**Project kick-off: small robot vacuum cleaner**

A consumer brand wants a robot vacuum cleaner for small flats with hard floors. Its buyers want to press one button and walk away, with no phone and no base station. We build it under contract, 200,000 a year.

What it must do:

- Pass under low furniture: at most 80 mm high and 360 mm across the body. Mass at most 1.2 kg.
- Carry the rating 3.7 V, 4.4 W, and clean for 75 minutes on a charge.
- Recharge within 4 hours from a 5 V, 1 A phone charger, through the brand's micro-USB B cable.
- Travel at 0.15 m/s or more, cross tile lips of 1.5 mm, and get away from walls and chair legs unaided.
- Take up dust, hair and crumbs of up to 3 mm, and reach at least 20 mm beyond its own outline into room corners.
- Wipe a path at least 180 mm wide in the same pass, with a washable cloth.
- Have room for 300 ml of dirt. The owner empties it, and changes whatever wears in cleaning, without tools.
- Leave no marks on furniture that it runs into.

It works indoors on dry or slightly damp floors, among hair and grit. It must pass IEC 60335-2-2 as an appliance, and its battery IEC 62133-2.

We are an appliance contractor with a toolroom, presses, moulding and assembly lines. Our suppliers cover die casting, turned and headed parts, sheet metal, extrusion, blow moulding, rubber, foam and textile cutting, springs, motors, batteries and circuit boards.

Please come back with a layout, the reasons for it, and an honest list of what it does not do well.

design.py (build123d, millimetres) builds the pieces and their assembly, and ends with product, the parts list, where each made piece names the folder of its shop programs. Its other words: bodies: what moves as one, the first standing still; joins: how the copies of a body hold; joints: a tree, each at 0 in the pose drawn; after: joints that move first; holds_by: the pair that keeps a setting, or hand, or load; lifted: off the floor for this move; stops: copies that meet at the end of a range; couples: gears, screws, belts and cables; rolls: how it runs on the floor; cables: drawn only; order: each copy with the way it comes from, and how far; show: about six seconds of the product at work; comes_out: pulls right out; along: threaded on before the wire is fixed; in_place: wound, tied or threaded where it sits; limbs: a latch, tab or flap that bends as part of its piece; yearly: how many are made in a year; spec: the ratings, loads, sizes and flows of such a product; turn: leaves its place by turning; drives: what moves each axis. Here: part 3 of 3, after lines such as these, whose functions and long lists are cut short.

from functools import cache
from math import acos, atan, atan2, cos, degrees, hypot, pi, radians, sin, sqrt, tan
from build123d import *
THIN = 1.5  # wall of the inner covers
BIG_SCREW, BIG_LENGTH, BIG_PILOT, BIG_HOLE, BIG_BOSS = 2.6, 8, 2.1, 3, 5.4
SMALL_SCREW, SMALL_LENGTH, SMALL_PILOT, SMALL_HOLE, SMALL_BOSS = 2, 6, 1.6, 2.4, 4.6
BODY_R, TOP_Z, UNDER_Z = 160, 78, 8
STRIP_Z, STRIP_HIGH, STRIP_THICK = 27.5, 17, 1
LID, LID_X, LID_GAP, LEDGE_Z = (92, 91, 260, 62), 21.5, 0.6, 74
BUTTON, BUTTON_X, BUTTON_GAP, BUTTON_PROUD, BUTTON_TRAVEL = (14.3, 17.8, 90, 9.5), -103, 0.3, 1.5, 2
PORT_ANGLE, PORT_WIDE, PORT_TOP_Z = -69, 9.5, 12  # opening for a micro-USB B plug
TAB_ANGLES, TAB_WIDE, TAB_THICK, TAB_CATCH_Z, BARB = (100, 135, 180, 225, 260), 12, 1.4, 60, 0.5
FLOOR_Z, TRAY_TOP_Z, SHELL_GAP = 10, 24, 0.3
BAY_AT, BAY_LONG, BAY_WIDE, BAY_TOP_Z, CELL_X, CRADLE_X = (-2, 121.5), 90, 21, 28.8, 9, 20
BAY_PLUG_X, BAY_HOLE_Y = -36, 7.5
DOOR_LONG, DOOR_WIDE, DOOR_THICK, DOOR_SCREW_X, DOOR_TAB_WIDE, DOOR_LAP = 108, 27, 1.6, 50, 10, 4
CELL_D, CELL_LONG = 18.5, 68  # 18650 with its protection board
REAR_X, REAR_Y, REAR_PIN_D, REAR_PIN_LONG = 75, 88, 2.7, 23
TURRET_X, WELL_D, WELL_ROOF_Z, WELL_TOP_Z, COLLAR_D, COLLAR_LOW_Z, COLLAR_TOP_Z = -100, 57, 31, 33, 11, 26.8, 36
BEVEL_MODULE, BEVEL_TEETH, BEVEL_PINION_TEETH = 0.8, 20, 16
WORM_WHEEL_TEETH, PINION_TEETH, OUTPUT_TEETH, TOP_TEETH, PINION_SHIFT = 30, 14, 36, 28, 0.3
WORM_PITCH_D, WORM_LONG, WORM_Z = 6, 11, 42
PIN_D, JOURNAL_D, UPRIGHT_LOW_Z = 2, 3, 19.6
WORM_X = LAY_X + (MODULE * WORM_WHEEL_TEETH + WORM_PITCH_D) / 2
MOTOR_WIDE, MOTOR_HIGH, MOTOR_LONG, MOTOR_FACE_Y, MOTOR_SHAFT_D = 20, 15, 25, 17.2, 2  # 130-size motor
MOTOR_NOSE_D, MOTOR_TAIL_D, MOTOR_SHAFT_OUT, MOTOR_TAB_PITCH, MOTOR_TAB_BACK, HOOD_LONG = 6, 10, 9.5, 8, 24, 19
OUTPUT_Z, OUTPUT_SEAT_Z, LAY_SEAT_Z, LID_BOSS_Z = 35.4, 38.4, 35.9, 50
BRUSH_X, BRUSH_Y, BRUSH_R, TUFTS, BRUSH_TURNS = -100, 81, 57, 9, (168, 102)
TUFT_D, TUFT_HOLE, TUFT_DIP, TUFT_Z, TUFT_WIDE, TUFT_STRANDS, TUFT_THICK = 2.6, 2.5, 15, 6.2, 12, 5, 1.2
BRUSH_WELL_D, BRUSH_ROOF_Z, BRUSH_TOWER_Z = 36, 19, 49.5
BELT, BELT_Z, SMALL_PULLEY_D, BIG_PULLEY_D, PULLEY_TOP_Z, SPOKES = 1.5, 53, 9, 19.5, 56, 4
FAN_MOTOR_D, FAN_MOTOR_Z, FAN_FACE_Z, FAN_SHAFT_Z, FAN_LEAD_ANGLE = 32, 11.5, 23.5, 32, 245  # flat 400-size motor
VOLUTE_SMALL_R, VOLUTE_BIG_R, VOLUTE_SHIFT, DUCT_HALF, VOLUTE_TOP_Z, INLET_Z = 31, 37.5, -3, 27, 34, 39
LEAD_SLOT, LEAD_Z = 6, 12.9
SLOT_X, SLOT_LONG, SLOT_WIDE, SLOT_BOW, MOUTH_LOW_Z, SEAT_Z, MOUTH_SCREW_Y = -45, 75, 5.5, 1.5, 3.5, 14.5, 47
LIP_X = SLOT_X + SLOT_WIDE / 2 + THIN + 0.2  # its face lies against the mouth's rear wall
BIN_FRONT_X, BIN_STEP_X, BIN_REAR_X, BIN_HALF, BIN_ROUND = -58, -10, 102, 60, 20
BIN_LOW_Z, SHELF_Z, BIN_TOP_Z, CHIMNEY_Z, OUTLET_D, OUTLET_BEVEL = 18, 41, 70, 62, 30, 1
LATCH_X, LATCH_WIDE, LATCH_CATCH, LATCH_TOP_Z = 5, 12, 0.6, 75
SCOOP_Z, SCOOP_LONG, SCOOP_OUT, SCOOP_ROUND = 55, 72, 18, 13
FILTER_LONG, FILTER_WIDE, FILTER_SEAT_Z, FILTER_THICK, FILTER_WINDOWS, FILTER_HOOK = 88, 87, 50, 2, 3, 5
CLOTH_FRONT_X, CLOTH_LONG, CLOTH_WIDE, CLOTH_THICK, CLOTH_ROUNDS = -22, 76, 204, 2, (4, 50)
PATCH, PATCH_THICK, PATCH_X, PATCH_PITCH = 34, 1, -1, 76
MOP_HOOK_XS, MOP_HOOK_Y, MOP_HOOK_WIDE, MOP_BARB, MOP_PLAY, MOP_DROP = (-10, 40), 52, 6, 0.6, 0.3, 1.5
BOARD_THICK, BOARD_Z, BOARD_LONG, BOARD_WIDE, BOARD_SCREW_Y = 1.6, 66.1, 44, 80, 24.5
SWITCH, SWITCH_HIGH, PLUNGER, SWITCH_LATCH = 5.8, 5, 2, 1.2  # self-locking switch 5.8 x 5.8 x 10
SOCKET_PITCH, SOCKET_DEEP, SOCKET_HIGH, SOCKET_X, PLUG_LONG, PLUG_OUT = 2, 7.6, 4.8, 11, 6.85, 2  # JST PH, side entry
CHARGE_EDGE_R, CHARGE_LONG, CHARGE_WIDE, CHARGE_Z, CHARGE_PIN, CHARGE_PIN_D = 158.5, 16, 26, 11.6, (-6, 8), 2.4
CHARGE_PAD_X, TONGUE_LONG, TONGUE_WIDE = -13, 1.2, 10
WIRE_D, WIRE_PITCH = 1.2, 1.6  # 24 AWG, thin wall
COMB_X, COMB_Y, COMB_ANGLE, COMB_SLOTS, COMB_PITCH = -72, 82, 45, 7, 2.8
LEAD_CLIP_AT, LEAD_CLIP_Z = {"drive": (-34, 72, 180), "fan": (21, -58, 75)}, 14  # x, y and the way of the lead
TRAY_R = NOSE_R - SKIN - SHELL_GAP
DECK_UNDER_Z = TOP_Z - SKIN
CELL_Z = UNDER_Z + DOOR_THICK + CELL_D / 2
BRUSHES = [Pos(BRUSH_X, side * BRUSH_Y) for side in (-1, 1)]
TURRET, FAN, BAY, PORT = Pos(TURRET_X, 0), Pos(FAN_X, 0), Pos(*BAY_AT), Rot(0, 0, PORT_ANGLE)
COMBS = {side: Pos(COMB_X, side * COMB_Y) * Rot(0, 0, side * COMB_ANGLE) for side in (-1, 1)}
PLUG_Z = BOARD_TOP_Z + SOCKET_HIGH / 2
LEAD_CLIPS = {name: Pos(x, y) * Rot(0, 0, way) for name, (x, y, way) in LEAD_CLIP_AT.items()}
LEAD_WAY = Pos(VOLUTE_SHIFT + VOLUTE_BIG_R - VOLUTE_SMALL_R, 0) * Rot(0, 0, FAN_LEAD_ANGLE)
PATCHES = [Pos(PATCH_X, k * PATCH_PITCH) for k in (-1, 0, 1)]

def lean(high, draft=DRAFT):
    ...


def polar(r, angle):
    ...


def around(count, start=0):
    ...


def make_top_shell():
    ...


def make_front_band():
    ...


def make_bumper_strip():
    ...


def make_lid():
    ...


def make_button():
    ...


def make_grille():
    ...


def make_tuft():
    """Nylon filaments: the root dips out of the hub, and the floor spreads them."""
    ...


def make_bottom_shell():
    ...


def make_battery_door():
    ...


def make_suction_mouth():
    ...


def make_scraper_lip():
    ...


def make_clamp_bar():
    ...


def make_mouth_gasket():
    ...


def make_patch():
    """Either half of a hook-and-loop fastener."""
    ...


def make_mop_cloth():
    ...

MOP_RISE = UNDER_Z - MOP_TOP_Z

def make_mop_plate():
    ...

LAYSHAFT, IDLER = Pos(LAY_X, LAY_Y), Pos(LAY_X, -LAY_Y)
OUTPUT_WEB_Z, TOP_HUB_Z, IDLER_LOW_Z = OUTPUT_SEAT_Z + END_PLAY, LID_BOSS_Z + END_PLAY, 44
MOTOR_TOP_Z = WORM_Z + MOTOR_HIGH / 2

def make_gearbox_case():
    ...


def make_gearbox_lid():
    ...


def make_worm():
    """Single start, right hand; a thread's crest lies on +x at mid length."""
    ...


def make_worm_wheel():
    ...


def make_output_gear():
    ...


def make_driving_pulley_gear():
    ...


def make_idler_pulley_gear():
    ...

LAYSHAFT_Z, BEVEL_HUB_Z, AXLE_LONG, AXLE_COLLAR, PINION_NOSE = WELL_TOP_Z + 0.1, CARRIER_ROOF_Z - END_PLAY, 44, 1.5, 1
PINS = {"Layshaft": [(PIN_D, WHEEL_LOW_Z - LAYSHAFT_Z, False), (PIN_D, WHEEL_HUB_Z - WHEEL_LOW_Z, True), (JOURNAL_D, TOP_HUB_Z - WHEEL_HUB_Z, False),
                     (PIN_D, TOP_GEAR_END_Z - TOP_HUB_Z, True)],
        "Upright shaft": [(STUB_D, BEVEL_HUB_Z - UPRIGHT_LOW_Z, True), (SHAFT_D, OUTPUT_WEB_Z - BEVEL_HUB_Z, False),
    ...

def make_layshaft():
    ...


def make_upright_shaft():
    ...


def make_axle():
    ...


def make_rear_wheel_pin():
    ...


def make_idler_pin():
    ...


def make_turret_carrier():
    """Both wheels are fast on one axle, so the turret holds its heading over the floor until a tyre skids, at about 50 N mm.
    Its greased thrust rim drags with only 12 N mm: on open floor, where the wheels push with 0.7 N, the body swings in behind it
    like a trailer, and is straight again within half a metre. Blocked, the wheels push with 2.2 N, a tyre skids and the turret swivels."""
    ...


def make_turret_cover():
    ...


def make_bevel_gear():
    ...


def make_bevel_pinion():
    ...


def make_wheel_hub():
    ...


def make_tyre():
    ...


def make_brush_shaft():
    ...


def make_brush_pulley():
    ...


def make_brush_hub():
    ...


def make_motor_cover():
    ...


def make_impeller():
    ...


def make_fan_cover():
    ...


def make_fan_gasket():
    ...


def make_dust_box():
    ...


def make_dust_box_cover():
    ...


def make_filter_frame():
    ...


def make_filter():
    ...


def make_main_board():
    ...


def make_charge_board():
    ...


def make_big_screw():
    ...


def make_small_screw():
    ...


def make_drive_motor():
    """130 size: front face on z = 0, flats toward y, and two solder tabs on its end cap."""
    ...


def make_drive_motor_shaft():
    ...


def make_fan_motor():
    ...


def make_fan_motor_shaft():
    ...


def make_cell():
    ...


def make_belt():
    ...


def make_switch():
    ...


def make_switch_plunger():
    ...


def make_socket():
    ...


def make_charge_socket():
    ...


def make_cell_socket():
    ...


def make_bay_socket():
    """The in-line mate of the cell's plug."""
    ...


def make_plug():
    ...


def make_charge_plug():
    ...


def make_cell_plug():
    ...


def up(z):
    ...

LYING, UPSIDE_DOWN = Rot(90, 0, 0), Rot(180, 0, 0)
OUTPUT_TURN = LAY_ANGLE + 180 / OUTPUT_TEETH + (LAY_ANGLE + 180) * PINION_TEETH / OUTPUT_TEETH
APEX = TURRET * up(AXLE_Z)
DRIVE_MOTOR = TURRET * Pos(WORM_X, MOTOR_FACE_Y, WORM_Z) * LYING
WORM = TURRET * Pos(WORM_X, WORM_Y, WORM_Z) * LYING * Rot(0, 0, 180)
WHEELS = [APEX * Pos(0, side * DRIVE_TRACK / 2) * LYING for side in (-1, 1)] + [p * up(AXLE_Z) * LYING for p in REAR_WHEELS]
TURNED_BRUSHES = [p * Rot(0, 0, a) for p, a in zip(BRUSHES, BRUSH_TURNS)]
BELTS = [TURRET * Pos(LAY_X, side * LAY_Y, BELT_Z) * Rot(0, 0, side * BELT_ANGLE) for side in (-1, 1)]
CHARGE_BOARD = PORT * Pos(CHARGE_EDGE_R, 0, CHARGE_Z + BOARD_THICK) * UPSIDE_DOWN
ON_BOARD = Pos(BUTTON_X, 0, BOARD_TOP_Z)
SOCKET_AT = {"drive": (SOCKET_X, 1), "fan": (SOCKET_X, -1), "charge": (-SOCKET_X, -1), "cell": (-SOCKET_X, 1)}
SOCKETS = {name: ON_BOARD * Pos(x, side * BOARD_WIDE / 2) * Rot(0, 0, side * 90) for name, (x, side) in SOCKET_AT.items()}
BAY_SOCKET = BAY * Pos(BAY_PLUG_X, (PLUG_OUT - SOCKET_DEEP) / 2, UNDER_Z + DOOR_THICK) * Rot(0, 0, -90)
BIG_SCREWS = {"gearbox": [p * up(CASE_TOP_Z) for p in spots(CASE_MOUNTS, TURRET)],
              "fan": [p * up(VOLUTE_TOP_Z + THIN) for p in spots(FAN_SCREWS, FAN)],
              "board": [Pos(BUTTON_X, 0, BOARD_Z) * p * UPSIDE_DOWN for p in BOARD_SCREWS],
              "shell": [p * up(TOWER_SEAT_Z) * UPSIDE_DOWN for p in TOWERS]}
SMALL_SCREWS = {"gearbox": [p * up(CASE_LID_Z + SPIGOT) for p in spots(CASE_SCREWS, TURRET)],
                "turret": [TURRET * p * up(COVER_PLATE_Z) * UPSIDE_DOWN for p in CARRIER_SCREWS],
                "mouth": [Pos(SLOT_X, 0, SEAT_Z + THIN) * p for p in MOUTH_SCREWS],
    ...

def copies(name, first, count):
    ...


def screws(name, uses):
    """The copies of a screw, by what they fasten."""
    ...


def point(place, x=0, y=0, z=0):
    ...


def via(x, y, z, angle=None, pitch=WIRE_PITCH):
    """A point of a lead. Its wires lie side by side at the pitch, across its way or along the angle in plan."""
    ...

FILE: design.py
def wires(route, colours=("red", "black")):
    """The wires of a lead, from its points and the ways of its two ends."""
    points, first_way, last_way = route
    points = [via(*p) for p in points]
    ways = [first_way, *[[round(b - a, 3) for a, b in zip(before[:3], after[:3])] for before, after in zip(points, points[2:])], last_way]
    cables = []
    for k, colour in enumerate(colours):
        through = []
        for (x, y, z, angle, pitch), way in zip(points, ways):
            dx, dy = polar(pitch * (k - (len(colours) - 1) / 2), degrees(atan2(way[1], way[0])) + 90 if angle is None else angle)
            through.append(["frame", [round(x + dx, 3), round(y + dy, 3), z], way])
        cables.append({"d": WIRE_D, "finish": f"{colour} plastic", "through": through})
    return cables


if __name__ == "__main__":
    hub, tyre, tuft, rear_pin, belt, patch = make_wheel_hub(), make_tyre(), make_tuft(), make_rear_wheel_pin(), make_belt(), make_patch()
    brush_shaft, brush_pulley, brush_hub = make_brush_shaft(), make_brush_pulley(), make_brush_hub()
    big_screw, small_screw, header, housing, cell_plug = make_big_screw(), make_small_screw(), make_socket(), make_plug(), make_cell_plug()
    assembly = Compound(children=[
        Location() * make_bottom_shell(),  # Bottom shell-1
        Location() * make_top_shell(),  # Top shell-1
        Location() * make_front_band(),  # Front band-1
        up(STRIP_Z) * make_bumper_strip(),  # Bumper strip-1
        Pos(LID_X, 0) * make_lid(),  # Lid-1
        Pos(BUTTON_X, 0) * make_button(),  # Button-1
        Location() * make_grille(),  # Grille-1
        TURRET * make_gearbox_case(),  # Gearbox case-1
        TURRET * make_gearbox_lid(),  # Gearbox lid-1
        DRIVE_MOTOR * make_drive_motor(),  # Drive motor-1
        DRIVE_MOTOR * make_drive_motor_shaft(),  # Drive motor shaft-1
        WORM * make_worm(),  # Worm-1
        TURRET * LAYSHAFT * make_worm_wheel(),  # Worm wheel-1
        TURRET * LAYSHAFT * up(LAYSHAFT_Z) * make_layshaft(),  # Layshaft-1

        TURRET * LAYSHAFT * make_driving_pulley_gear(),  # Driving pulley gear-1
        TURRET * IDLER * Rot(0, 0, 180 / TOP_TEETH) * make_idler_pulley_gear(),  # Idler pulley gear-1
        TURRET * IDLER * up(IDLER_LOW_Z) * make_idler_pin(),  # Idler pin-1
        TURRET * Rot(0, 0, OUTPUT_TURN) * make_output_gear(),  # Output gear-1
        TURRET * up(UPRIGHT_LOW_Z) * make_upright_shaft(),  # Upright shaft-1
        APEX * make_bevel_gear(),  # Bevel gear-1
        TURRET * make_turret_carrier(),  # Turret carrier-1
        TURRET * make_turret_cover(),  # Turret cover-1
        APEX * LYING * up(-AXLE_LONG / 2) * make_axle(),  # Axle-1
        APEX * LYING * Rot(0, 0, 180 / BEVEL_PINION_TEETH) * make_bevel_pinion(),  # Bevel pinion-1
        *[place * hub for place in WHEELS],  # Wheel hub
        *[place * tyre for place in WHEELS],  # Tyre
        *[place * up(-REAR_PIN_LONG / 2) * rear_pin for place in WHEELS[2:]],  # Rear wheel pin
        *[place * belt for place in BELTS],  # Belt
        *[place * brush_pulley for place in TURNED_BRUSHES],  # Brush pulley
        *[place * brush_shaft for place in TURNED_BRUSHES],  # Brush shaft
        *[place * brush_hub for place in TURNED_BRUSHES],  # Brush hub
        *[place * turn * tuft for place in TURNED_BRUSHES for turn in around(TUFTS)],  # Tuft
        FAN * Rot(0, 0, FAN_LEAD_ANGLE) * make_fan_motor(),  # Fan motor-1
        FAN * make_fan_motor_shaft(),  # Fan motor shaft-1
        FAN * make_motor_cover(),  # Motor cover-1
        FAN * make_impeller(),  # Impeller-1
        FAN * make_fan_cover(),  # Fan cover-1
        FAN * up(INLET_Z) * make_fan_gasket(),  # Fan gasket-1
        Pos(SLOT_X, 0) * make_suction_mouth(),  # Suction mouth-1
        Pos(SLOT_X, 0, SEAT_Z + THIN) * make_mouth_gasket(),  # Mouth gasket-1
        Pos(LIP_X, 0) * make_scraper_lip(),  # Scraper lip-1
        Location() * make_clamp_bar(),  # Clamp bar-1
        Location() * make_dust_box(),  # Dust box-1
        Location() * make_dust_box_cover(),  # Dust box cover-1
        FAN * make_filter_frame(),  # Filter frame-1
        FAN * up(FILTER_SEAT_Z + THIN) * make_filter(),  # Filter-1
        BAY * Pos(CELL_X, 0, CELL_Z) * Rot(0, 90, 0) * make_cell(),  # Cell-1
        BAY * make_battery_door(),  # Battery door-1
        Location() * make_mop_plate(),  # Mop plate-1
        *[place * up(CLOTH_THICK + PATCH_THICK) * patch for place in PATCHES],  # Hook patch
        *[place * up(CLOTH_THICK) * patch for place in PATCHES],  # Loop patch
        Location() * make_mop_cloth(),  # Mop cloth-1
        Pos(BUTTON_X, 0, BOARD_Z) * make_main_board(),  # Main board-1
        CHARGE_BOARD * make_charge_board(),  # Charge board-1
        ON_BOARD * make_switch(),  # Switch-1
        ON_BOARD * make_switch_plunger(),  # Switch plunger-1
        *[SOCKETS[name] * header for name in ("drive", "fan")],  # Socket
        *[SOCKETS[name] * housing for name in ("drive", "fan")],  # Plug
        SOCKETS["charge"] * make_charge_socket(),  # Charge socket-1
        SOCKETS["charge"] * make_charge_plug(),  # Charge plug-1
        SOCKETS["cell"] * make_cell_socket(),  # Cell socket-1
        BAY_SOCKET * make_bay_socket(),  # Bay socket-1
        *[place * cell_plug for place in (SOCKETS["cell"], BAY_SOCKET)],  # Cell plug
        *[place * big_screw for places in BIG_SCREWS.values() for place in places],  # Big screw
        *[place * small_screw for places in SMALL_SCREWS.values() for place in places],  # Small screw
    ])

BIG, SMALL = screws("Big screw", BIG_SCREWS), screws("Small screw", SMALL_SCREWS)
UP, DOWN, LEFT, RIGHT = [0, 0, 1], [0, 0, -1], [0, -1, 0], [0, 1, 0]
WHITE, BLACK, GEAR = "#f4f4f6 plastic", "#1c1c1e plastic", "#f1efe6 plastic"
MADE = {"Bottom shell": ("ABS", BLACK), "Top shell": ("ABS", WHITE), "Front band": ("ABS", WHITE), "Bumper strip": ("foam", "black rubber"),
        "Lid": ("ABS", WHITE), "Button": ("PC", "#3fdcf5 plastic"), "Grille": ("ABS", BLACK),
        "Gearbox case": ("acetal (POM)", BLACK), "Gearbox lid": ("acetal (POM)", BLACK), "Turret carrier": ("acetal (POM)", BLACK),
        "Worm": ("acetal (POM)", GEAR), "Worm wheel": ("PA6", GEAR), "Output gear": ("acetal (POM)", GEAR), "Driving pulley gear": ("acetal (POM)", GEAR),
        "Idler pulley gear": ("PA6", GEAR), "Bevel gear": ("acetal (POM)", GEAR), "Bevel pinion": ("PA6", GEAR),
        "Turret cover": ("ABS", BLACK), "Wheel hub": ("acetal (POM)", BLACK), "Tyre": ("TPE", "#2b2b2d rubber"), "Brush pulley": ("acetal (POM)", GEAR),
        "Brush shaft": ("acetal (POM)", GEAR), "Brush hub": ("PP", BLACK), "Motor cover": ("ABS", BLACK), "Impeller": ("PP", "#d9dde2 plastic"),
        "Fan cover": ("ABS", BLACK), "Fan gasket": ("foam", "#3a3a3c rubber"), "Suction mouth": ("ABS", "#b9bcc6 plastic"),
        "Mouth gasket": ("foam", "#3a3a3c rubber"), "Scraper lip": ("TPE", "#c9c9c4 rubber"), "Clamp bar": ("ABS", BLACK), "Dust box": ("PP", BLACK),
        "Dust box cover": ("PP", BLACK), "Filter frame": ("ABS", BLACK), "Filter": ("felt", "white felt"), "Battery door": ("ABS", BLACK),
        "Mop plate": ("ABS", BLACK), "Mop cloth": ("felt", "#d8c46a felt"), "Main board": ("FR4", "green"), "Charge board": ("FR4", "green"),
        **{name: ("cold-heading steel C10C", "nickel") for name in PINS}}
DRIVE_MOTOR_NAME = "brushed DC motor, 130 size, knurled shaft, 3.7 V 1.9 W, 7500 rpm"
FAN_MOTOR_NAME = "brushed DC motor, flat 400 size, knurled shaft, 3.7 V 2.6 W, 10000 rpm"
PATCH_NAME = "hook-and-loop fastener 34 x 34, hooks self-adhesive, loops to sew on"
SWITCH_NAME = "self-locking push switch 5.8 x 5.8 x 10, 2 mm stroke, with return spring, 30 V 0.1 A"
BOUGHT = {"Drive motor": (DRIVE_MOTOR_NAME, "zinc steel", "steel", 17), "Drive motor shaft": (DRIVE_MOTOR_NAME, "steel", "steel", 0.8),
          "Fan motor": (FAN_MOTOR_NAME, "zinc steel", "steel", 32), "Fan motor shaft": (FAN_MOTOR_NAME, "steel", "steel", 0.5),
          "Cell": ("lithium-ion cell 18650, 3.7 V 1800 mAh, with protection circuit, thermistor and leads", "#2a6fd6 plastic", "steel", 45),
          "Belt": ("rubber drive belt 1.5 square, 56 inside diameter", "black rubber", "rubber", 0.5),  # stretched by 11 %
          "Tuft": ("tuft of nylon brush filament 0.18, 48 long, with its staple", "#2a2a2c plastic", "PA6", 0.15),
          "Hook patch": (PATCH_NAME, "white fabric", "fabric", 0.4), "Loop patch": (PATCH_NAME, "white fabric", "fabric", 0.4),
          "Switch": (SWITCH_NAME, BLACK, "PA6", 0.4), "Switch plunger": (SWITCH_NAME, WHITE, "acetal (POM)", 0.1),
          "Socket": ("JST S2B-PH-K header, 2 A", GEAR, "PA6", 0.2), "Plug": ("JST PHR-2 plug, 2 A", GEAR, "PA6", 0.1),
          "Charge socket": ("JST S3B-PH-K header, 2 A", GEAR, "PA6", 0.3), "Charge plug": ("JST PHR-3 plug, 2 A", GEAR, "PA6", 0.15),
          "Cell socket": ("JST S5B-PH-K header, 2 A a pole", GEAR, "PA6", 0.5), "Cell plug": ("JST PHR-5 plug, 2 A a pole", GEAR, "PA6", 0.25),
          "Bay socket": ("PH 2.0 wire-to-wire socket, 5 poles, 2 A a pole", GEAR, "PA6", 0.5)}

MOTOR_RPM, FAN_RPM = 7500, 10000
MOTOR_TORQUE, FAN_TORQUE = {"rated": 0.0011, "peak": 0.0047}, {"rated": 0.0013, "peak": 0.004}
GEARING_EFFICIENCY = 0.33  # 0.39 in the worm, 0.85 in the spur and bevel pairs
SHAFT_RATIO, BEVEL_RATIO = WORM_WHEEL_TEETH * OUTPUT_TEETH / PINION_TEETH, BEVEL_PINION_TEETH / BEVEL_TEETH
AXLE_RATIO = SHAFT_RATIO * BEVEL_RATIO  # 62 to 1: 122 rpm, 0.19 m/s
DETENT_BEND, LATCH_BEND, MOP_HOOK_BEND, LID_LIFT, BOX_LIFT = 3.2, 2.6, 4.5, 110, 70
SIDES = (("left", -1), ("right", 1))
DETENTS_BENT, LATCHES_BENT = {f"{name} detent": DETENT_BEND for name, _ in SIDES}, {f"{name} latch": LATCH_BEND for name, _ in SIDES}
MOTOR_X, MOTOR_TAB_Y, MOTOR_TAB_Z = TURRET_X + WORM_X, MOTOR_FACE_Y + MOTOR_TAB_BACK, MOTOR_TOP_Z + 1.1
BAY_WIRE_Z, BAY_BEND, MATED_HALF = UNDER_Z + DOOR_THICK + SOCKET_HIGH / 2, 4.7, (SOCKET_DEEP + PLUG_OUT) / 2
CELL_COLOURS = ("red", "black", "white", "black", "red")


def radial(place, angle, *points):
    """Points of a lead at (r, z) along the x axis of a place that is turned by the angle."""
    line = place * Rot(0, 0, angle)
    return [via(*point(line, r, 0, z), line.orientation.Z - 90) for r, z in points]


def in_bay(x, y, z, angle=180, pitch=WIRE_PITCH):
    return via(*point(BAY, BAY_PLUG_X + x, y, z), angle, pitch)


def up_the_bay(side):
    """From one end of the cell's mated plug round a bend and up the bay's wall."""
    bend = [polar(BAY_BEND, angle) for angle in (-90, -45, 0)]
    return [in_bay(0, side * (MATED_HALF + y), BAY_WIRE_Z + BAY_BEND + z, pitch=SOCKET_PITCH) for y, z in bend]


def through_comb(name, slot, pitch=SOCKET_PITCH):
    """From a plug of the main board over the belt and through the comb, so many slots out from its middle."""
    side, (x, y, _) = SOCKET_AT[name][1], point(SOCKETS[name], PLUG_OUT)
    before, middle, behind = (point(COMBS[side], along, side * slot * COMB_PITCH, PLUG_Z) for along in (-9, 0, 9))
    return [via(x, y, PLUG_Z, pitch=pitch), (x + 4, y + side * 14, PLUG_Z), before, via(*middle, pitch=COMB_PITCH), behind]


def through_clip(name):
    """Through a clip on the floor."""
    before, middle, behind = (point(LEAD_CLIPS[name], along, 0, LEAD_CLIP_Z) for along in (-7, 0, 7))
    return [before, via(*middle, pitch=COMB_PITCH), behind]


DRIVE_ROUTE = ([*through_comb("drive", -2.5), (-50, 91, 65), (-20, 95, 28), (12, 96, 14), (36, 96, 13), (45, 85, 13), (36, 74, 13), (4, 72, 13),
                *through_clip("drive"), (-58, 73, 24), (MOTOR_X + 5, 66, 42),
                via(MOTOR_X, MOTOR_TAB_Y + 9, MOTOR_TAB_Z - 0.5, pitch=MOTOR_TAB_PITCH - 2),
                via(MOTOR_X, MOTOR_TAB_Y, MOTOR_TAB_Z, pitch=MOTOR_TAB_PITCH)], RIGHT, LEFT)
CELL_ROUTE = ([*through_comb("cell", 1), (-55, 102, 67), (-20, 122, 48), (14, 130, 38), (28, 120, 34), (12, 109, 34), (-26, 104, 37),
               in_bay(0, -5, 39.5), in_bay(0, BAY_HOLE_Y - 3, 37.5), in_bay(0, BAY_HOLE_Y + 0.5, BAY_TOP_Z), in_bay(0, BAY_HOLE_Y + 1, CELL_Z + 3),
               *reversed(up_the_bay(1))], RIGHT, LEFT)
CELL_TAIL = ([*up_the_bay(-1), in_bay(0.5, -8, CELL_Z + 4.5), in_bay(4, -3, CELL_Z + 7, 135),
              in_bay(CELL_X - CELL_LONG / 2 - BAY_PLUG_X, 0, CELL_Z + 7, 90)], LEFT, [1, 0, 0])
FAN_ROUTE = ([*through_comb("fan", -2.5), (-50, -91, 65), (-14, -103, 26), (18, -113, 13), (36, -113, 13), (44, -104, 13), (36, -95, 13), (8, -95, 13),
              (-14, -95, 13), (-22, -86, 13), (-14, -77, 13), (4, -79, 13), (15, -75, 13.5), *through_clip("fan"),
              *radial(FAN * LEAD_WAY, 0, (VOLUTE_BIG_R + 6, LEAD_Z), (VOLUTE_BIG_R - 4, LEAD_Z)), *radial(FAN, FAN_LEAD_ANGLE, (FAN_MOTOR_D / 2 + 2.5, LEAD_Z))],
             LEFT, [*polar(-1, FAN_LEAD_ANGLE), 0])
CHARGE_ROUTE = ([*through_comb("charge", 1.5, 2 * SOCKET_PITCH), (-56, -102, 67), (0, -110, 44), (55, -102, 39), (88, -91, 39), (108, -85, 38),
                 (116, -94, 36), (107, -105, 34), (80, -119, 32), via(54, -116, 30, 240),
                 *radial(Location(), PORT_ANGLE, (CHARGE_EDGE_R - CHARGE_LONG - 3, 24)),
                 via(*point(PORT, CHARGE_EDGE_R + CHARGE_PAD_X, 0, CHARGE_Z + BOARD_THICK), PORT_ANGLE - 90, SOCKET_PITCH)], LEFT, DOWN)


def step(names, way=None, travel=None):
    return {"put": [names] if isinstance(names, str) else list(names), **({"from": way, "travel": travel} if way else {})}


def group(name, *steps):
    return {"group": name, "steps": list(steps)}


def hinge(name, on, place, axis):
    return {"name": name, "type": "hinge", "on": on, "moves": name, "at": point(place), "axis": axis}


def wheel(n):
    return group(f"wheel {n}", step(f"Wheel hub-{n}"), step(f"Tyre-{n}", LEFT, 12))


def brush(n):
    tufts = copies("Tuft", 1 + (n - 1) * TUFTS, TUFTS)
    outward = [[*polar(cos(radians(TUFT_DIP)), BRUSH_TURNS[n - 1] + 360 * k / TUFTS), -sin(radians(TUFT_DIP))] for k in range(TUFTS)]
    return group(f"brush {n}", step(f"Brush hub-{n}"), *[step(name, way, 8) for name, way in zip(tufts, outward)])


product = {
    "name": "Sweeping robot",
    "yearly": 200000,
    "pieces": {
        **{name: {"folder": name.lower().replace(" ", "_"), "material": material, "finish": finish} for name, (material, finish) in MADE.items()},
        **{name: {"bought": bought, "finish": finish, "material": material, "grams": grams} for name, (bought, finish, material, grams) in BOUGHT.items()},
        "Big screw": {"bought": f"TAPPING {BIG_SCREW}x{BIG_LENGTH}"},
        "Small screw": {"bought": f"TAPPING {SMALL_SCREW}x{SMALL_LENGTH}"}},
    "bodies": {
        "frame": ["Bottom shell-1"],
        "turret": ["Turret carrier-1", "Turret cover-1", *SMALL["turret"]],
        "drive axle": ["Axle-1", "Bevel pinion-1", *copies("Wheel hub", 1, 2), *copies("Tyre", 1, 2)],
        "upright shaft": ["Upright shaft-1", "Output gear-1", "Bevel gear-1"],
        "layshaft": ["Layshaft-1", "Worm wheel-1", "Driving pulley gear-1"],
        "idler": ["Idler pulley gear-1"],
        "drive rotor": ["Drive motor shaft-1", "Worm-1"],
        **{f"{side} brush": [f"Brush shaft-{n}", f"Brush pulley-{n}", f"Brush hub-{n}", SMALL["pulley"][n - 1],
                             *copies("Tuft", 1 + (n - 1) * TUFTS, TUFTS)] for n, side in ((1, "left"), (2, "right"))},
        "fan": ["Fan motor shaft-1", "Impeller-1"],
        "left rear wheel": ["Wheel hub-3", "Tyre-3"],
        "right rear wheel": ["Wheel hub-4", "Tyre-4"],
        "button": ["Button-1", "Switch plunger-1"],
        "mop": ["Mop plate-1", "Mop cloth-1", *copies("Hook patch", 1, len(PATCHES)), *copies("Loop patch", 1, len(PATCHES))],
        "lid": ["Lid-1"],
        "dust box": ["Dust box-1", "Dust box cover-1", "Filter frame-1", "Filter-1"]},
    "joins": [
        ["Front band-1", "Top shell-1", "snap"], ["Bumper strip-1", "Front band-1", "glue"],
        ["Worm-1", "Drive motor shaft-1", "press"], ["Impeller-1", "Fan motor shaft-1", "press"],
        ["Worm wheel-1", "Layshaft-1", "press"], ["Driving pulley gear-1", "Layshaft-1", "press"], ["Idler pin-1", "Gearbox lid-1", "press"],
        ["Output gear-1", "Upright shaft-1", "press"], ["Bevel gear-1", "Upright shaft-1", "press"],
        *[[name, "Axle-1", "press"] for name in ("Bevel pinion-1", "Wheel hub-1", "Wheel hub-2")],
        *[[f"Tyre-{n}", f"Wheel hub-{n}", "press"] for n in (1, 2, 3, 4)],
        *[[f"Rear wheel pin-{n}", "Bottom shell-1", "snap"] for n in (1, 2)],
        *[[f"Brush hub-{n}", f"Brush shaft-{n}", "snap"] for n in (1, 2)],
        *[[f"Tuft-{k + 1}", f"Brush hub-{k // TUFTS + 1}", "press"] for k in range(2 * TUFTS)],
        ["Fan gasket-1", "Fan cover-1", "glue"], ["Mouth gasket-1", "Suction mouth-1", "glue"],
        ["Dust box cover-1", "Dust box-1", "snap"], ["Filter frame-1", "Dust box-1", "snap"], ["Filter-1", "Filter frame-1", "glue"],
        *[[f"Hook patch-{n}", "Mop plate-1", "glue"] for n in (1, 2, 3)], *[["Mop cloth-1", f"Loop patch-{n}", "glue"] for n in (1, 2, 3)],
        ["Button-1", "Switch plunger-1", "press"], ["Charge board-1", "Bottom shell-1", "press"],
        *[[name, "Main board-1", "solder"] for name in ("Switch-1", "Cell socket-1", "Charge socket-1", *copies("Socket", 1, 2))],
        ["Cell plug-1", "Cell socket-1", "press"], ["Cell plug-2", "Bay socket-1", "press"], ["Charge plug-1", "Charge socket-1", "press"],
        *[[f"Plug-{n}", f"Socket-{n}", "press"] for n in (1, 2)]],
    "joints": [
        hinge("turret", "frame", TURRET * up(WELL_ROOF_Z), UP),
        hinge("drive axle", "turret", APEX, LEFT),
        hinge("upright shaft", "frame", TURRET * up(OUTPUT_Z), UP),
        hinge("layshaft", "frame", TURRET * LAYSHAFT * up(WORM_Z), UP),
        hinge("idler", "frame", TURRET * IDLER * up(BELT_Z), UP),
        hinge("drive rotor", "frame", DRIVE_MOTOR, LEFT),
        hinge("left brush", "frame", BRUSHES[0] * up(BRUSH_TOWER_Z), UP),
        hinge("right brush", "frame", BRUSHES[1] * up(BRUSH_TOWER_Z), UP),
        hinge("fan", "frame", FAN * up(FAN_FACE_Z), UP),
        hinge("left rear wheel", "frame", WHEELS[2], LEFT),
        hinge("right rear wheel", "frame", WHEELS[3], LEFT),
        {"name": "button", "type": "slide", "on": "frame", "moves": "button", "at": point(ON_BOARD), "axis": DOWN, "range": [0, BUTTON_TRAVEL],
         "holds_by": ["Switch-1", "Switch plunger-1"]},
        # The floor carries the mop and moves it; on a lifted robot it drops until its hooks catch
        {"name": "mop", "type": "slide", "on": "frame", "moves": "mop", "at": [sum(MOP_HOOK_XS) / 2, 0, UNDER_Z], "axis": UP, "range": [-MOP_DROP, MOP_RISE],
         "holds_by": "load", "lifted": True},
        {"name": "lid", "type": "slide", "on": "frame", "moves": "lid", "at": [LID_X, 0, TOP_Z], "axis": UP, "range": [0, LID_LIFT], "comes_out": True,
         "holds_by": "hand", "after": DETENTS_BENT},
        {"name": "dust box", "type": "slide", "on": "frame", "moves": "dust box", "at": [LID_X, 0, SHELF_Z], "axis": UP, "range": [0, BOX_LIFT],
         "comes_out": True, "holds_by": "hand", "after": {**DETENTS_BENT, "lid": LID_LIFT, **LATCHES_BENT}}],
    "limbs": [
        *[{"name": f"{name} detent", "of": "Lid-1", "box": [[-TAB_WIDE, side * LID[1] - 3, TAB_CATCH_Z - 5], [TAB_WIDE, side * LID[1] + 3, LEDGE_Z - 0.2]],
           "at": [0, side * (LID[1] - 1), LEDGE_Z - 0.2], "axis": [-side, 0, 0], "range": [0, DETENT_BEND]} for name, side in SIDES],
        *[{"name": f"{name} latch", "of": "Top shell-1",
           "box": [[LATCH_X - LATCH_WIDE, side * BIN_HALF - 3, SCOOP_Z + 0.2], [LATCH_X + LATCH_WIDE, side * BIN_HALF + 3, DECK_UNDER_Z]],
           "at": [LATCH_X, side * (BIN_HALF + 1.2), SCOOP_Z + 0.2], "axis": [-side, 0, 0], "range": [0, LATCH_BEND]} for name, side in SIDES],
        *[{"name": f"{name} {end} mop hook", "of": "Mop plate-1",
           "box": [[x - MOP_HOOK_WIDE, side * MOP_HOOK_Y - 3, CLOTH_THICK + THIN + 0.2], [x + MOP_HOOK_WIDE, side * MOP_HOOK_Y + 3, SEAT_Z]],
           "at": [x, side * (MOP_HOOK_Y - 0.65), CLOTH_THICK + THIN + 0.2], "axis": [side, 0, 0], "range": [0, MOP_HOOK_BEND]}
          for end, x in zip(("front", "rear"), MOP_HOOK_XS) for name, side in SIDES]],
    "stops": [{"joint": "button", "at": 0, "between": ["Button-1", "Top shell-1"]},
              {"joint": "button", "at": BUTTON_TRAVEL, "between": ["Switch plunger-1", "Switch-1"]},
              {"joint": "mop", "at": -MOP_DROP, "between": ["left front mop hook", "Bottom shell-1"]},
              {"joint": "mop", "at": MOP_RISE, "between": ["Mop plate-1", "Bottom shell-1"]}],
    "couples": [
        # The bevel pair is a differential: the upright shaft turns with the turret as well as with the axle, so that the motor swivels
        # the turret when the body is blocked. Only the axle's share is listed
        {"follows": "upright shaft", "drive": "drive axle", "ratio": -BEVEL_RATIO, "between": ["Bevel gear-1", "Bevel pinion-1"]},
        {"follows": "layshaft", "drive": "upright shaft", "ratio": -OUTPUT_TEETH / PINION_TEETH, "between": ["Worm wheel-1", "Output gear-1"]},
        {"follows": "drive rotor", "drive": "layshaft", "ratio": WORM_WHEEL_TEETH, "between": ["Worm-1", "Worm wheel-1"]},
        {"follows": "idler", "drive": "layshaft", "ratio": -1, "between": ["Idler pulley gear-1", "Driving pulley gear-1"]},
        {"follows": "left brush", "drive": "idler", "between": ["Brush pulley-1", "Idler pulley gear-1"], "belt": "Belt-1"},
        {"follows": "right brush", "drive": "layshaft", "between": ["Brush pulley-2", "Driving pulley gear-1"], "belt": "Belt-2"}],
    "drives": [
        # This motor also swivels the turret and turns both brushes, which take 40 % of its rated torque; it is listed once
        {"joint": "drive axle", "by": ["Drive motor-1", "Drive motor shaft-1"], "speed": round(6 * MOTOR_RPM / AXLE_RATIO),
         **{kind: round(torque * AXLE_RATIO * GEARING_EFFICIENCY, 4) for kind, torque in MOTOR_TORQUE.items()}},
        {"joint": "fan", "by": ["Fan motor-1", "Fan motor shaft-1"], "speed": 6 * FAN_RPM, **FAN_TORQUE}],
    "rolls": {"along": [-1, 0, 0], "driven_by": "drive axle",
              "wheels": [["drive axle", "Tyre-1"], ["drive axle", "Tyre-2"], ["left rear wheel", "Tyre-3"], ["right rear wheel", "Tyre-4"]]},
    # Rails: VUSB, 5 V 0.6 A from the micro-USB socket through a 1 A fuse and the charge lead (J2) to the TP4056 charger;
    #   that lead's plug has three poles, the middle one empty, so that it fits no other socket;
    #   VBAT, 3.7 V 1.2 A, 3.5 A with both motors stalled, from the protected cell through its plug in the bay, the cell lead (BT1) and a 4 A fuse;
    #   plus and minus each have two wires and poles, 4 A in all, and the fifth is the thermistor's;
    #   RUN, 3.7 V 20 mA from VBAT through the start switch to the ATtiny24A and the two blue lamps.
    # Drive motor: 0.5 A, 0.75 A while the turret swivels, 1.6 A stalled, switched by Q1 (AO3400A, 5.7 A) over a 0.1 ohm shunt, through the drive lead (J3).
    # Fan motor: 0.7 A, 1.9 A stalled, switched by Q2 (AO3400A) over a 0.1 ohm shunt, through the fan lead (J4).
    # The controller starts the motors in turn and keeps them still on charge. It stops both and flashes when the cell is empty,
    #   within 4 s of a jam, and when the drive stays above 0.6 A or the fan above 0.85 A.
    # Stop: the start switch, let out, takes RUN away and both gates fall low. There is no brake, encoder or sensor.
    # All leads are 24 AWG with JST PH plugs, 2 A a pole, and none crosses a joint.
    # Behind its comb each has the slack to stand the top shell on its front edge before the chassis; the loops are laid behind the belts.
    "cables": [*wires(DRIVE_ROUTE), *wires(FAN_ROUTE), *wires(CHARGE_ROUTE), *wires(CELL_ROUTE, CELL_COLOURS), *wires(CELL_TAIL, CELL_COLOURS)],
    "order": [
        step("Bottom shell-1"),
        group("gearbox",
              step("Gearbox case-1"),
              group("output", step("Upright shaft-1"), step("Output gear-1", UP, 14)), step("@output", UP, 30),
              group("layshaft", step("Worm wheel-1"), step("Layshaft-1", UP, 16)), step("@layshaft", UP, 16),
              group("motor", step(["Drive motor-1", "Drive motor shaft-1"]), step("Worm-1", LEFT, 10)), step("@motor", UP, 24),
              step("Gearbox lid-1", UP, 18), step(SMALL["gearbox"], UP, 10),
              step("Driving pulley gear-1", UP, 10), step("Idler pulley gear-1", UP, 10), step("Idler pin-1", UP, 16)),
        step("@gearbox", UP, 35), step(BIG["gearbox"], UP, 20),
        step("Turret carrier-1", DOWN, 30), step("Bevel gear-1", DOWN, 25),
        group("axle", step("Axle-1"), step("Bevel pinion-1", LEFT, 24), wheel(1), step("@wheel 1", LEFT, 12), wheel(2), step("@wheel 2", RIGHT, 12)),
        step("@axle", DOWN, 25), step("Turret cover-1", DOWN, 18), step(SMALL["turret"], DOWN, 20),
        *[s for n in (1, 2) for s in (group(f"rear wheel {n}", wheel(n + 2), step(f"@wheel {n + 2}"), step(f"Rear wheel pin-{n}", LEFT, 20)),
                                      step(f"@rear wheel {n}", DOWN, 25))],
        step("Scraper lip-1", UP, 40), step("Clamp bar-1", UP, 30), step(SMALL["bar"], UP, 30),
        step("Suction mouth-1", UP, 40), step(SMALL["mouth"], UP, 30), step("Mouth gasket-1", UP, 30),
        step(["Fan motor-1", "Fan motor shaft-1"], UP, 30), step("Motor cover-1", UP, 25), step(SMALL["brim"], UP, 30), step("Impeller-1", UP, 20),
        step("Fan cover-1", UP, 30), step(BIG["fan"], UP, 15), step("Fan gasket-1", UP, 15),
        step(copies("Brush shaft", 1, 2), DOWN, 50), step(copies("Brush pulley", 1, 2), UP, 10), step(SMALL["pulley"], UP, 12),
        {"put": copies("Belt", 1, 2), "in_place": "wound"},  # closed loops that are stretched over the pulleys
        step("Charge board-1", UP, 20),
        group("top",
              step("Top shell-1"), step("Front band-1", UP, 78), step("Grille-1", DOWN, 40),
              group("main board", step("Main board-1"), step(["Switch-1", "Switch plunger-1"], UP, 10),
                    step(["Cell socket-1", "Charge socket-1", *copies("Socket", 1, 2)], UP, 10), step("Button-1", UP, 10)),
              step("@main board", DOWN, 78), step(BIG["board"], DOWN, 68),
              # The leads are plugged in last, with the finished top shell standing beside the chassis
              step(["Plug-1", "Cell plug-1"], RIGHT, 10), step(["Plug-2", "Charge plug-1"], LEFT, 10)),
        step("@top", UP, 60), step(BIG["shell"], DOWN, 45),
        # The cell's plug lies loose in the bay on its two leads, and is drawn out through the door to be parted
        step("Cell-1", DOWN, 25), group("cell plug", step("Bay socket-1"), step("Cell plug-2", LEFT, 8)), step("@cell plug", DOWN, 15),
        {"put": ["Battery door-1"], "turn": {"at": point(BAY, -DOOR_LONG / 2, 0, FLOOR_Z), "axis": RIGHT, "angle": 15},
         "path": [[DOOR_LAP + 0.3, 0, -lean(DOOR_LAP + 0.3, 15)], [0, 0, -12]]},
        step(SMALL["door"], DOWN, 12),
        step("Bumper strip-1", [-1, 0, 0], 170),  # rolled on from one end
        group("dust box", step("Dust box-1"), group("filter", step("Filter frame-1"), step("Filter-1", UP, 10)), step("@filter", UP, 33),
              step("Dust box cover-1", UP, 16)),
        step("@dust box", UP, 68), step("Lid-1", UP, 22),
        brush(1), step("@brush 1", DOWN, 20), brush(2), step("@brush 2", DOWN, 20),
        step("Mop plate-1", DOWN, 16),
        group("cloth", step("Mop cloth-1"), *[step([f"Loop patch-{n}", f"Hook patch-{n}"], UP, 10) for n in (1, 2, 3)]), step("@cloth", DOWN, 10)],
    "show": [
        {"move": {"button": BUTTON_TRAVEL}, "seconds": 0.3}, {"move": {"button": SWITCH_LATCH}, "light": True, "seconds": 0.3},
        {"move": {"drive axle": 1080, "fan": 3600}, "seconds": 2.5, "steady": True},
        {"move": {"turret": -180, "fan": 5040}, "seconds": 1, "steady": True},
        {"move": {"button": BUTTON_TRAVEL}, "seconds": 0.2}, {"move": {"button": 0}, "light": False, "seconds": 0.2},
        {"move": DETENTS_BENT, "seconds": 0.1}, {"move": {"lid": LID_LIFT}, "seconds": 1},
        {"move": LATCHES_BENT, "seconds": 0.1}, {"move": {"dust box": BOX_LIFT}, "seconds": 1}],
    "spec": {"size": [None, None, TOP_Z], "grams": 1100, "volts": 3.7, "watts": 4.4, "run_hours": 1.25,
             "flows": [{"of": "air", "in": [SLOT_X, 0, MOUTH_LOW_Z + 1], "out": [TRAY_R - 2, 0, (FLOOR_Z + VOLUTE_TOP_Z) / 2]}]}}
